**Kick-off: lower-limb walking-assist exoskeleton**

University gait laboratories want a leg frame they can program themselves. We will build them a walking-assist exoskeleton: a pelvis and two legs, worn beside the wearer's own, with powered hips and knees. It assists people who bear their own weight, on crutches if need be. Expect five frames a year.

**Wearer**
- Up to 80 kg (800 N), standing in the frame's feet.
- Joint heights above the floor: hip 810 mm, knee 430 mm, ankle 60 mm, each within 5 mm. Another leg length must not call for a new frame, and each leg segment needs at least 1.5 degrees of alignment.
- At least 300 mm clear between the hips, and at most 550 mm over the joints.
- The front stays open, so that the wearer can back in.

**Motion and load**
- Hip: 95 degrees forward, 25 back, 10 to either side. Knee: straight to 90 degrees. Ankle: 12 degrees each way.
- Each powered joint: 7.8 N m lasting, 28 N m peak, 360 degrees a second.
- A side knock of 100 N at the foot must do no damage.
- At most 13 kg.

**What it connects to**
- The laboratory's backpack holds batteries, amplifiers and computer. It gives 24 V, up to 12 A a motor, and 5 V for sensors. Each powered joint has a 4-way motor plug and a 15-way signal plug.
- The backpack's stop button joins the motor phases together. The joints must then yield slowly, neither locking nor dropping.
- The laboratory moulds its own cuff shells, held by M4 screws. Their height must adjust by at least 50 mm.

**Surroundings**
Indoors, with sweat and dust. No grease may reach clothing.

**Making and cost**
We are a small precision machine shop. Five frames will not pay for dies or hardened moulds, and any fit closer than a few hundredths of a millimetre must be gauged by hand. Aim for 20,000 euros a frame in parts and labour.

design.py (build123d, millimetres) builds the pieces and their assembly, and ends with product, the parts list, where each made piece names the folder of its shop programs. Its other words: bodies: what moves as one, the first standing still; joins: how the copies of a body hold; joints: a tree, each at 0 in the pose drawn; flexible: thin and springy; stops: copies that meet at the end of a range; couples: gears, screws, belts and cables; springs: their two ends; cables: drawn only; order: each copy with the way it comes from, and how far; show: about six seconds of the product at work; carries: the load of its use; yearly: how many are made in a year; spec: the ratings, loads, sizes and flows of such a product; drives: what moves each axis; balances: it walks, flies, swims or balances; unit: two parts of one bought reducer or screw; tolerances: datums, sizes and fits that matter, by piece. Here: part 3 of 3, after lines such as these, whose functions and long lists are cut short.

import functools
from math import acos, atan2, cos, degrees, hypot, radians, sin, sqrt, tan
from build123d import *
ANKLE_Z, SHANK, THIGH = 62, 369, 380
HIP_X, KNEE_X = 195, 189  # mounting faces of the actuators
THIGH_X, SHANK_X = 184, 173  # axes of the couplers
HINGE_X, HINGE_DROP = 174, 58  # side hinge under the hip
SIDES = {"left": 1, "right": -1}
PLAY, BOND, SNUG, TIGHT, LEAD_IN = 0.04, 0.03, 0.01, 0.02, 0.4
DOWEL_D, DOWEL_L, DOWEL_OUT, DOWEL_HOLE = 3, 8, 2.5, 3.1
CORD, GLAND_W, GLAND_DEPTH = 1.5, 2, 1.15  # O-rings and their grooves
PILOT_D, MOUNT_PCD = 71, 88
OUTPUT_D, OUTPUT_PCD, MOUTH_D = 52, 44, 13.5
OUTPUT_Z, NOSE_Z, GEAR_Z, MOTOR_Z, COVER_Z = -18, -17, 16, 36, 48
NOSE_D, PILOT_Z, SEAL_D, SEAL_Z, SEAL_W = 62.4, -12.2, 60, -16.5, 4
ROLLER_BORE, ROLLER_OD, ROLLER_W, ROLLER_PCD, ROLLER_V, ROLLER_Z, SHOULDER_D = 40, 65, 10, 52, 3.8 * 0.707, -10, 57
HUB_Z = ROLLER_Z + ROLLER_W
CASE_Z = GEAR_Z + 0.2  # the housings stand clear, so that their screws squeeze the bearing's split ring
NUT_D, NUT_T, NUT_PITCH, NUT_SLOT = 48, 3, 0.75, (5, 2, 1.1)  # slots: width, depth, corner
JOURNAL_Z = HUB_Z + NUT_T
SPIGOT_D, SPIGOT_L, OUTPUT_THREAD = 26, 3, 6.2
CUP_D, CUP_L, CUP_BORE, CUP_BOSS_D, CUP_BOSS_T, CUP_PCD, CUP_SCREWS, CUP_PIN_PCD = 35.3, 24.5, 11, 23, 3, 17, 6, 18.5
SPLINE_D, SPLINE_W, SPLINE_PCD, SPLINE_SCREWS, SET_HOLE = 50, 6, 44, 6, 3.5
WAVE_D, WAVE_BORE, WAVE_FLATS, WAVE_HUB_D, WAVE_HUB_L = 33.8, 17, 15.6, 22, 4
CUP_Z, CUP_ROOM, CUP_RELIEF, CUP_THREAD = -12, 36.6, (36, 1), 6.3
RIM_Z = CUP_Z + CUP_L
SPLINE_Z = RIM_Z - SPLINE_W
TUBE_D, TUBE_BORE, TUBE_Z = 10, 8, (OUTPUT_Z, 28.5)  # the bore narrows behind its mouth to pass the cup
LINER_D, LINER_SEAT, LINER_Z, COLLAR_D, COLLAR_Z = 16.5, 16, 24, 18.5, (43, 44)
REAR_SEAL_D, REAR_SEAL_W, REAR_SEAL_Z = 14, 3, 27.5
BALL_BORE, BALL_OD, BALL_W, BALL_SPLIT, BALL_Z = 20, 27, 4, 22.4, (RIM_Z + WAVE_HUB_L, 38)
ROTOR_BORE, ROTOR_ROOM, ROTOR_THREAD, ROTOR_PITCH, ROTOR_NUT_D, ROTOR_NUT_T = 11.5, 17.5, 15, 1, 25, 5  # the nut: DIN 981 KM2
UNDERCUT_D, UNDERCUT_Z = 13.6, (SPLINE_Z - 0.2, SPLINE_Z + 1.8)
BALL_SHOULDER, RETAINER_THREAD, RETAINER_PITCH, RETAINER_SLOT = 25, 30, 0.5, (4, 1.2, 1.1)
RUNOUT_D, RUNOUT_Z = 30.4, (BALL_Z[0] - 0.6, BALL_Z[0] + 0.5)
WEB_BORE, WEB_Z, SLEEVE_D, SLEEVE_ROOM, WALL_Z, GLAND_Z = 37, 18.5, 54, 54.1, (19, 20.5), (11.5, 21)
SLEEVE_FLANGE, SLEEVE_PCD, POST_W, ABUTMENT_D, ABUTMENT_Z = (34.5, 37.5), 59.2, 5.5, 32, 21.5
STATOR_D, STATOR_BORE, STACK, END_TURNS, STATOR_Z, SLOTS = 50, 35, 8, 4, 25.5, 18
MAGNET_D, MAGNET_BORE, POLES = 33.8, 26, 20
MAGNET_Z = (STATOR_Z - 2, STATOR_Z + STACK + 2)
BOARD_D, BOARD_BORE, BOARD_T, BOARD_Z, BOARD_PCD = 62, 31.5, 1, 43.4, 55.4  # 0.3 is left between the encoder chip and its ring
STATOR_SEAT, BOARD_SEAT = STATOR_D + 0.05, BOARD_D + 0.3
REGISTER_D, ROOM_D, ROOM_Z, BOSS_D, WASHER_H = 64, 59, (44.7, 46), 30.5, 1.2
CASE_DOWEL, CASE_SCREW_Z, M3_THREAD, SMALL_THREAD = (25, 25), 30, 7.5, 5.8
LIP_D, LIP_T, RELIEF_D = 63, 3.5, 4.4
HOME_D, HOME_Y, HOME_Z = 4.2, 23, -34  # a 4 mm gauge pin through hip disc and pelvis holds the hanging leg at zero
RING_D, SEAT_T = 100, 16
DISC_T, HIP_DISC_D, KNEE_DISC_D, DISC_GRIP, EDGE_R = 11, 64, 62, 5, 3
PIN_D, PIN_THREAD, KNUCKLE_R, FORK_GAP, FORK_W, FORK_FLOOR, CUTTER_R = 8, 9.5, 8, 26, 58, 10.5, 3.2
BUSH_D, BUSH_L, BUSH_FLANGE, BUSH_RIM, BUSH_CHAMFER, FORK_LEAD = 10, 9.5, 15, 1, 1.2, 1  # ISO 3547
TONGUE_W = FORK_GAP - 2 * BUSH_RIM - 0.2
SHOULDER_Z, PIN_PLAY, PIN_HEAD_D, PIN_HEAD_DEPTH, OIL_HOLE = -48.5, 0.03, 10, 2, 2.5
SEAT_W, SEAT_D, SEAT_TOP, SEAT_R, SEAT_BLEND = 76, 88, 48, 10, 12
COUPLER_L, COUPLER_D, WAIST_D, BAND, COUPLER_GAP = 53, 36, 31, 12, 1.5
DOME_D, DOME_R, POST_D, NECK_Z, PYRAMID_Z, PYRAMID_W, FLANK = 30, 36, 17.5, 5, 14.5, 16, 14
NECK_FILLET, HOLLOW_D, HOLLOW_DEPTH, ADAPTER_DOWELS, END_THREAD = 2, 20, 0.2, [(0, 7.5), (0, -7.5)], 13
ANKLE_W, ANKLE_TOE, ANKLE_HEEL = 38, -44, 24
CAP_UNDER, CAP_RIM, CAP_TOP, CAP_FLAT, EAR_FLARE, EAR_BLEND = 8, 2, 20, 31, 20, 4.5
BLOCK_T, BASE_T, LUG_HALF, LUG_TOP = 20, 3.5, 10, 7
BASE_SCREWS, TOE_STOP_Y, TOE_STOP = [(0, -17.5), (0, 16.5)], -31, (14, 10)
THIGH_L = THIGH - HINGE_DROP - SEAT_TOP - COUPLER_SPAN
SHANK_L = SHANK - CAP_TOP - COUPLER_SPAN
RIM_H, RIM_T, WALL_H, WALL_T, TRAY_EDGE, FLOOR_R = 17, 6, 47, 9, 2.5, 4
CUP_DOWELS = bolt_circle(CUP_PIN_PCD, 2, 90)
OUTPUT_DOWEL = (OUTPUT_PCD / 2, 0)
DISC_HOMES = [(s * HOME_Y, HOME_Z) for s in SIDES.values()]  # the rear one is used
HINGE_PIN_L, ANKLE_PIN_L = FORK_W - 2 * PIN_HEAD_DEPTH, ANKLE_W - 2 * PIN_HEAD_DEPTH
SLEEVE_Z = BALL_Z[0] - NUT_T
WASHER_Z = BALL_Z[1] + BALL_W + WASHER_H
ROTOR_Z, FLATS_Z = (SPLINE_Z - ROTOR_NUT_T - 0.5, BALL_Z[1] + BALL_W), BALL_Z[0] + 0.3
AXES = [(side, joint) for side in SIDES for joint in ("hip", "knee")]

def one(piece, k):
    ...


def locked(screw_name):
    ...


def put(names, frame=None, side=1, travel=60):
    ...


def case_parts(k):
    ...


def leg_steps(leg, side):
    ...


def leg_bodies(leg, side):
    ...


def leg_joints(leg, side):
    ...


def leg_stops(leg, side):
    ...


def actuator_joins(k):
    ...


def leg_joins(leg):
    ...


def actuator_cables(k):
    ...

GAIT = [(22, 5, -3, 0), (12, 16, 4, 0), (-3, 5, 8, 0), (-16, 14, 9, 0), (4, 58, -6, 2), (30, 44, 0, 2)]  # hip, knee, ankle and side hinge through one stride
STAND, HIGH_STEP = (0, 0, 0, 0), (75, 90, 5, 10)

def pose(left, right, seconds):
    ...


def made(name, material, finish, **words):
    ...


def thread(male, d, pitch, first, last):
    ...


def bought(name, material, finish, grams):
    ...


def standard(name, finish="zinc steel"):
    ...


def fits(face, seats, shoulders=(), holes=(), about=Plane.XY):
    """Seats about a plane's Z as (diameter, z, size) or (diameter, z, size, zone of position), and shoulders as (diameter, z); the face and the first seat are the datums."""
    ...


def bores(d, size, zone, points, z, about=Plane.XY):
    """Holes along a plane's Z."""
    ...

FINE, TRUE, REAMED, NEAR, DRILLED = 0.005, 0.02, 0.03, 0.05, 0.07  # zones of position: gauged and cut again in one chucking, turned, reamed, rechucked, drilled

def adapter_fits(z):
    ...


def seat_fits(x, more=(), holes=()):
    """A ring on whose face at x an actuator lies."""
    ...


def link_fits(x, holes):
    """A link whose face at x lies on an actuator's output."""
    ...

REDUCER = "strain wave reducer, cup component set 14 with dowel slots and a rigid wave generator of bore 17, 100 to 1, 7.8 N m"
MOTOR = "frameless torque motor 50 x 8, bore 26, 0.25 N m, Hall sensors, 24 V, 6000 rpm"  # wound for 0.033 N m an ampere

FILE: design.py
DOWEL = bought("hardened dowel pin 3 m6 x 8, steel, ISO 8734", "hardened steel", "ground steel", 0.44)
RATED_TORQUE, PEAK_TORQUE = 7.8, 28
ROLLER_BEARING = "crossed roller bearing 40 x 65 x 10, split outer ring, 10.6 kN"
BALL_BEARING = "thin section ball bearing 6704-2RS, 20 x 27 x 4, sealed, class P5"

product = {
    "name": "Lower-limb walking-assist exoskeleton",
    "yearly": 5,
    "pieces": {
        **made("Pelvis", "aluminium A356", "polished aluminium"),
        **made("Hip disc", "aluminium 7075-T6", "aluminium"),
        **made("Thigh bar", "aluminium 7075-T6", "aluminium"),
        **made("Left knee seat", "aluminium 7075-T6", "aluminium"),
        **made("Right knee seat", "aluminium 7075-T6", "aluminium"),
        **made("Shank bar", "aluminium 7075-T6", "aluminium"),
        **made("Hinge pin", "stainless steel 420", "stainless steel"),
        **made("Ankle pin", "stainless steel 420", "stainless steel"),
        **made("Coupler", "aluminium 7075-T6", "#8e0f1c anodised"),
        **made("Pyramid adapter", "stainless steel 420", "stainless steel"),
        **made("Ankle cap", "aluminium 7075-T6", "polished aluminium"),
        **made("Ankle block", "rubber NR", "black rubber"),
        **made("Toe pad", "foam", "black rubber"),
        **made("Ankle base", "aluminium 7075-T6", "aluminium"),
        **made("Left foot tray", "aluminium 6061-T6", "aluminium"),
        **made("Right foot tray", "aluminium 6061-T6", "aluminium"),
        **made("Cuff holder", "acetal (POM)", "black plastic"),
        **made("Cuff strip", "stainless spring steel 301", "stainless steel"),
        **made("Spacer knob", "acetal (POM)", "white plastic"),
        # Such servos are sold whole; here they are built from their parts.
        **made("Gear housing", "aluminium 7075-T6", "#a4a4aa anodised"),
        **made("Motor housing", "aluminium 6061-T6", "#a4a4aa anodised"),
        **made("Stator sleeve", "aluminium 6061-T6", "aluminium", threads=thread(False, RETAINER_THREAD, RETAINER_PITCH, SLEEVE_Z, RUNOUT_Z[0])),
        **made("Bearing retainer", "stainless steel 303", "stainless steel", threads=thread(True, RETAINER_THREAD, RETAINER_PITCH, 0, NUT_T)),
        **made("Encoder cover", "aluminium 6061-T6", "#98989c anodised"),
        **made("Cable clamp", "aluminium 6061-T6", "#98989c anodised"),
        **made("Output flange", "stainless steel 303", "stainless steel", threads=thread(True, ROLLER_BORE, NUT_PITCH, JOURNAL_Z, HUB_Z - 1)),
        **made("Bearing nut", "stainless steel 420", "stainless steel", threads=thread(False, ROLLER_BORE, NUT_PITCH, 0, NUT_T)),
        **made("Bore liner", "stainless steel 303", "stainless steel"),
        **made("Hollow shaft", "stainless steel 303", "stainless steel"),
        **made("Clamp ring", "stainless spring steel 301", "stainless steel"),
        **made("Rotor shaft", "stainless steel 303", "stainless steel", threads=thread(True, ROTOR_THREAD, ROTOR_PITCH, ROTOR_Z[0], UNDERCUT_Z[0])),
        **made("Encoder board", "FR4", "green"),
        "Circular spline": bought(REDUCER, "cast iron", "grey steel", 45),
        "Flexspline": bought(REDUCER, "alloy steel", "bright steel", 18),
        "Wave generator": bought(REDUCER, "bearing steel", "bright steel", 27),
        "Output bearing outer ring": bought(ROLLER_BEARING, "bearing steel", "ground steel", 92.7),
        "Output bearing inner ring": bought(ROLLER_BEARING, "bearing steel", "ground steel", 67.3),
        "Output seal": bought("rotary shaft seal 52 x 60 x 4, nbr", "rubber", "black rubber", 4),
        "Rear seal": bought("rotary shaft seal 10 x 14 x 3, nbr", "rubber", "black rubber", 0.5),
        "Housing O-ring": {**standard("ORING 62x1.5", "black rubber"), "material": "rubber NBR"},
        "Sleeve O-ring": {**standard("ORING 51x1.5", "black rubber"), "material": "rubber NBR"},
        locked("Rotor nut"): {**bought("slotted lock nut DIN 981 KM2, M15x1", "steel", "blackened steel", 10), "threads": thread(False, ROTOR_THREAD, ROTOR_PITCH, 0, ROTOR_NUT_T)},
        "Rotor bearing outer ring": bought(BALL_BEARING, "bearing steel", "ground steel", 3.6),
        "Rotor bearing inner ring": bought(BALL_BEARING, "bearing steel", "ground steel", 2.3),
        "Wave washer": {**bought("wave spring washer for bearing 6704, 27 x 23.2 x 0.4, 60 N", "spring steel", "bright steel", 0.4), "flexible": True},
        "Motor stator": bought(MOTOR, "laminated silicon steel", "steel", 39.6),
        "Motor windings": bought(MOTOR, "copper, potted", "copper", 43),
        "Motor Hall board": bought(MOTOR, "glass-epoxy board", "green", 1.9),
        "Motor rotor": bought(MOTOR, "steel ring with neodymium magnets", "nickel", 32.5),
        "Encoder ring": bought("magnetic encoder ring 42, bore 20 P6, 50 pole pairs", "aluminium hub with bonded ferrite", "black anodised", 7),
        "Motor plug": bought("crimp plug 4.2 mm pitch, 4 ways, 13 A", "nylon", "white plastic", 4),
        "Encoder plug": bought("crimp plug 4.2 mm pitch, 15 ways", "nylon", "white plastic", 9),
        "Bush": bought("flanged composite bush 8 x 10 x 9.5, flange 15", "mild steel strip with sintered bronze and PTFE lining", "tin-plated steel", 2.75),
        locked("Pin screw"): standard("ISO7380 M5x8"),
        locked("Adapter screw"): standard("ISO10642 M6x25"),
        locked("Set screw"): standard("ISO4026 M6x10"),
        locked("Base screw"): standard("ISO10642 M5x16"),
        locked("Cup screw"): standard("ISO4762 M3x10", "blackened steel"),
        locked("Spline screw"): standard("ISO4762 M3x12", "blackened steel"),
        locked("Sleeve screw"): standard("ISO4762 M2.5x8"),
        locked("Output screw"): standard("ISO4762 M5x10"),
        **{name: DOWEL for name in ("Adapter dowel", "Cup dowel", "Output dowel", "Case dowel")},
        locked("Strip screw"): standard("ISO7380 M3x8"),
        "Holder nut": standard("ISO4032 M5"),
        "Holder screw": standard("ISO4762 M5x25"),
        "Knob sleeve": bought("aluminium round spacer M5 x 20, plain, outside 10", "aluminium", "plain aluminium", 3.05),
        "Knob screw": standard("ISO4762 M5x45"),
        locked("Board screw"): standard("ISO4762 M2x6"),
        locked("Case screw"): standard("ISO4762 M3x20"),
        "Cover screw": standard("ISO7380 M3x16"),
        "Clamp screw": standard("ISO4762 M3x10"),
        locked("Mounting screw"): standard("ISO4762 M5x30"),
    },
    "bodies": {"pelvis": ["Pelvis-1", *case_parts(0), *case_parts(2)], **leg_bodies(0, "left"), **leg_bodies(1, "right")},
    # Glue is retaining compound, and contact adhesive under the toe pads. Bushes, seals, bearings and dowels are drawn at the size of their bores
    "joins": [*[join for k in range(4) for join in actuator_joins(k)], *leg_joins(0), *leg_joins(1), *[[one("Knob sleeve", n), one("Spacer knob", n), "press"] for n in range(2)]],
    "joints": [joint for leg, side in enumerate(SIDES) for joint in leg_joints(leg, side)],
    "stops": [stop for leg, side in enumerate(SIDES) for stop in leg_stops(leg, side)],
    "couples": [{"follows": f"{side} {joint} rotor", "drive": f"{side} {joint}", "ratio": -100, "between": [one("Wave generator", k), one("Flexspline", k)], "unit": True} for k, (side, joint) in enumerate(AXES)],
    "drives": [{"joint": f"{side} {joint}", "by": [one("Motor stator", k), one("Motor rotor", k)], "rated": RATED_TORQUE, "peak": PEAK_TORQUE, "speed": 360, "brake": False} for k, (side, joint) in enumerate(AXES)],
    "springs": [{"copy": one(piece, leg), "from": [f"{side} foot", [s * SHANK_X, y, WALL_H + BASE_T]], "to": [f"{side} shank", [s * SHANK_X, y, ANKLE_Z + CAP_UNDER]]}
                for leg, (side, s) in enumerate(SIDES.items()) for piece, y in (("Toe pad", TOE_STOP_Y), ("Ankle block", (LUG_HALF + ANKLE_HEEL) / 2))],
    # Two batteries, fuse, stop button, contactor, computer and four servo amplifiers are a unit of their own: the leads end at their plugs.
    # 24 V rail: from each amplifier, 3.6 A lasting and 12 A at peak, by the 4-way plug and the motor lead (U, V, W; the screen is earthed at the amplifier) to the windings.
    # 5 V rail: from the computer's supply, ahead of the contactor, 0.2 A a joint, by the 15-way plug and the encoder lead. Eight cores go to J1 of the encoder board,
    #   which sends A, B and index as RS-422 pairs, and five to the motor's Hall board, whose three signals give the amplifier the rotor's phase at standstill.
    # The stop button drops the contactor, which opens the 24 V rail and shorts the windings, so that the joints sink slowly. The 5 V rail and the counters stay on, as they do while one battery is changed.
    # The joints are homed once, with the amplifiers disabled, while the empty frame hangs in its stand: each hip is pinned at zero through its disc, and each knee is pushed by hand onto its straight stop.
    #   With the pins drawn, each joint is then led by hand to its bent stop; unless the count there is that stop's within 2 degrees, the drives stay off.
    # Each amplifier keeps its joint under a braking curve that ends with the range: from full speed it takes 60 degrees at the hip, and 30 at the knee.
    # There are no brakes, fans or other sensors
    # The encoder lead's thirteen cores are drawn as bundles, without the small plug in J1
    "cables": [cable for k in range(4) for cable in actuator_cables(k)],
    "order": [put("Pelvis-1"), *leg_steps(0, "left"), *leg_steps(1, "right")],
    "show": [*[pose(GAIT[(n + 4) % 6], GAIT[(n + 1) % 6], 0.35) for n in range(12)],
             pose(STAND, STAND, 0.3), pose(HIGH_STEP, STAND, 0.6), pose(STAND, STAND, 0.6), pose(STAND, HIGH_STEP, 0.6), pose(STAND, STAND, 0.6)],
    "balances": True,  # the wearer balances it, on crutches, and is strapped to cuff shells that are not part of this frame
    "carries": [{"on": ["Left foot tray-1", "Right foot tray-1"], "newtons": 800}],  # a wearer of 80 kg

    # Motor housing, cartridge and cover are tried together and kept as a set: an indicator on the rotor must sweep the toothed ring's seat within 0.016.
    "tolerances": {
        "Pelvis": seat_fits(HIP_X, [(PILOT_D, 5 - HIP_X, "H7"), *[(LIP_D, s * (HIP_X - SEAT_T + 1), "H11") for s in SIDES.values()]]),
        **{name: seat_fits(KNEE_X - THIGH_X, [(LIP_D, KNEE_X - THIGH_X - SEAT_T + 1, "H11")], adapter_fits(SEAT_TOP - 2)) for name in ("Left knee seat", "Right knee seat")},
        "Hip disc": link_fits(0, bores(BUSH_D, "H7", 0.2, [(KNUCKLE_R - DISC_T, -HINGE_DROP)], BUSH_L / 2, Plane.XZ) + bores(HOME_D, "H11", 0.1, DISC_HOMES, -2, Plane.YZ)),
        "Shank bar": link_fits(KNEE_X + OUTPUT_Z - SHANK_X, adapter_fits(2 - SHANK_L)),
        "Thigh bar": fits((PIN_D + 4, FORK_GAP / 2), [(PIN_D, FORK_GAP / 2 + 2, "H7"), (PIN_D, -FORK_GAP / 2 - 2, "H7", REAMED)], holes=adapter_fits(2 - THIGH_L), about=Plane.XZ.shift_origin((HINGE_X - THIGH_X, 0, 0))),
        "Ankle cap": fits((PIN_D + 4, FORK_GAP / 2), [(PIN_D, FORK_GAP / 2 + 2, "H7"), (PIN_D, -FORK_GAP / 2 - 2, "H7", REAMED)], holes=adapter_fits(CAP_TOP - 2), about=Plane.YZ),
        "Ankle base": fits((-BUSH_FLANGE, TONGUE_W / 2), [(BUSH_D, 0, "H7")], [(-BUSH_FLANGE, -TONGUE_W / 2)], about=Plane.YZ),
        **{name: fits((PIN_D - 2, 0), [(PIN_D - PIN_PLAY, length / 2, "js6")]) for name, length in (("Hinge pin", HINGE_PIN_L), ("Ankle pin", ANKLE_PIN_L))},
        "Pyramid adapter": fits((DOME_D - 4, 0), [(DOME_D, COUPLER_GAP / 2, "h11")], holes=bores(DOWEL_HOLE, "H11", NEAR, ADAPTER_DOWELS, 1)),
        "Gear housing": fits((ROLLER_OD + 4, GEAR_Z), [(ROLLER_OD, HUB_Z, "H6"), (PILOT_D - SNUG, ROLLER_Z, "js6", NEAR), (SEAL_D, SEAL_Z + 2, "H8", NEAR), (NOSE_D, SEAL_Z + 2, "h11")],
                             [(ROLLER_OD - 4, ROLLER_Z)], bores(DOWEL_D, "H7", NEAR, [CASE_DOWEL], GEAR_Z - 2)),
        "Motor housing": fits((ROLLER_OD - 4, HUB_Z), [(SPLINE_D, RIM_Z - 1, "H6"), (WEB_BORE, RIM_Z + 2, "JS5", FINE), (ROLLER_OD - SNUG, SPLINE_Z, "js6", 2 * FINE), (SLEEVE_ROOM, STATOR_Z, "H8", NEAR),
                                                       (ROLLER_OD - 2 * GLAND_DEPTH, GLAND_Z[0] + 1, "h9")],
                              [(ROLLER_OD + 4, CASE_Z), (SPLINE_PCD, RIM_Z), (SLEEVE_PCD, SLEEVE_FLANGE[0]), (ROLLER_OD + 4, MOTOR_Z)], bores(DOWEL_HOLE, "H11", NEAR, [CASE_DOWEL], CASE_Z + 1)),
        "Stator sleeve": fits((SLEEVE_PCD, SLEEVE_FLANGE[0]), [(WEB_BORE + SNUG, BALL_Z[0], "js5"), (BALL_OD, BALL_Z[0] + 2, "JS5", FINE), (REGISTER_D - SNUG, MOTOR_Z, "js5", FINE), (SLEEVE_D, STATOR_Z, "h8", TRUE),
                                                               (SLEEVE_ROOM - 2 * GLAND_DEPTH, GLAND_Z[1] + 1, "h9"), (STATOR_SEAT, STATOR_Z + 2, "JS8", NEAR), (BOARD_SEAT, BOARD_Z + 0.3, "H11")],
                              [(BALL_OD - 1, BALL_Z[0] + BALL_W), (BOARD_D - 2, BOARD_Z)]),
        "Encoder cover": fits((REGISTER_D + 4, MOTOR_Z), [(REGISTER_D, MOTOR_Z + 3, "JS5"), (BALL_OD, BALL_Z[1] + 2, "H5", FINE), (LINER_SEAT, COVER_Z - 2, "H7", TRUE)], [(BALL_SHOULDER, WASHER_Z)]),
        "Bore liner": fits((COLLAR_D - 1, COLLAR_Z[1]), [(LINER_SEAT + 2 * TIGHT, COVER_Z - 2, "js7"), (REAR_SEAL_D, LINER_Z + 2, "H8", NEAR)]),
        "Output flange": fits((ROLLER_BORE + 4, ROLLER_Z), [(ROLLER_BORE, ROLLER_Z + 4, "h6"), (CUP_BORE - TIGHT, CUP_Z - 2, "JS6", TRUE), (SPIGOT_D - 2 * SNUG, OUTPUT_Z - 1, "js7", TRUE), (OUTPUT_D, SEAL_Z + 2, "h9", TRUE)],
                              [(CUP_BOSS_D - 0.7, CUP_Z)], bores(DOWEL_D, "H7", NEAR / 2, CUP_DOWELS, CUP_Z - 2) + bores(DOWEL_D, "H7", REAMED, [OUTPUT_DOWEL], OUTPUT_Z + 2)),
        "Hollow shaft": fits((TUBE_BORE + 1, TUBE_Z[0]), [(CUP_BORE, CUP_Z, "h6"), (TUBE_D, LINER_Z, "h9", TRUE)]),
        "Rotor shaft": fits((BALL_BORE + 1.2, BALL_Z[0] + BALL_W), [(BALL_BORE, BALL_Z[0] + 2, "js5"), (WAVE_BORE, RIM_Z, "h5", FINE), (BALL_BORE + SNUG, BALL_Z[1], "js6", 2 * FINE), (MAGNET_BORE - BOND, STATOR_Z, "js7", TRUE)],
                            [(BALL_BORE + 3, MAGNET_Z[1])], about=Plane.XY.rotated((0, 0, 90)))},
    "spec": {"grams": 10500, "volts": 24,  # the mass is an estimate: four actuators of 1.2 kg, and the frame
             "loads": [{"joint": f"left {joint}", "newton_metres": PEAK_TORQUE} for joint in ("hip", "knee")]},
}
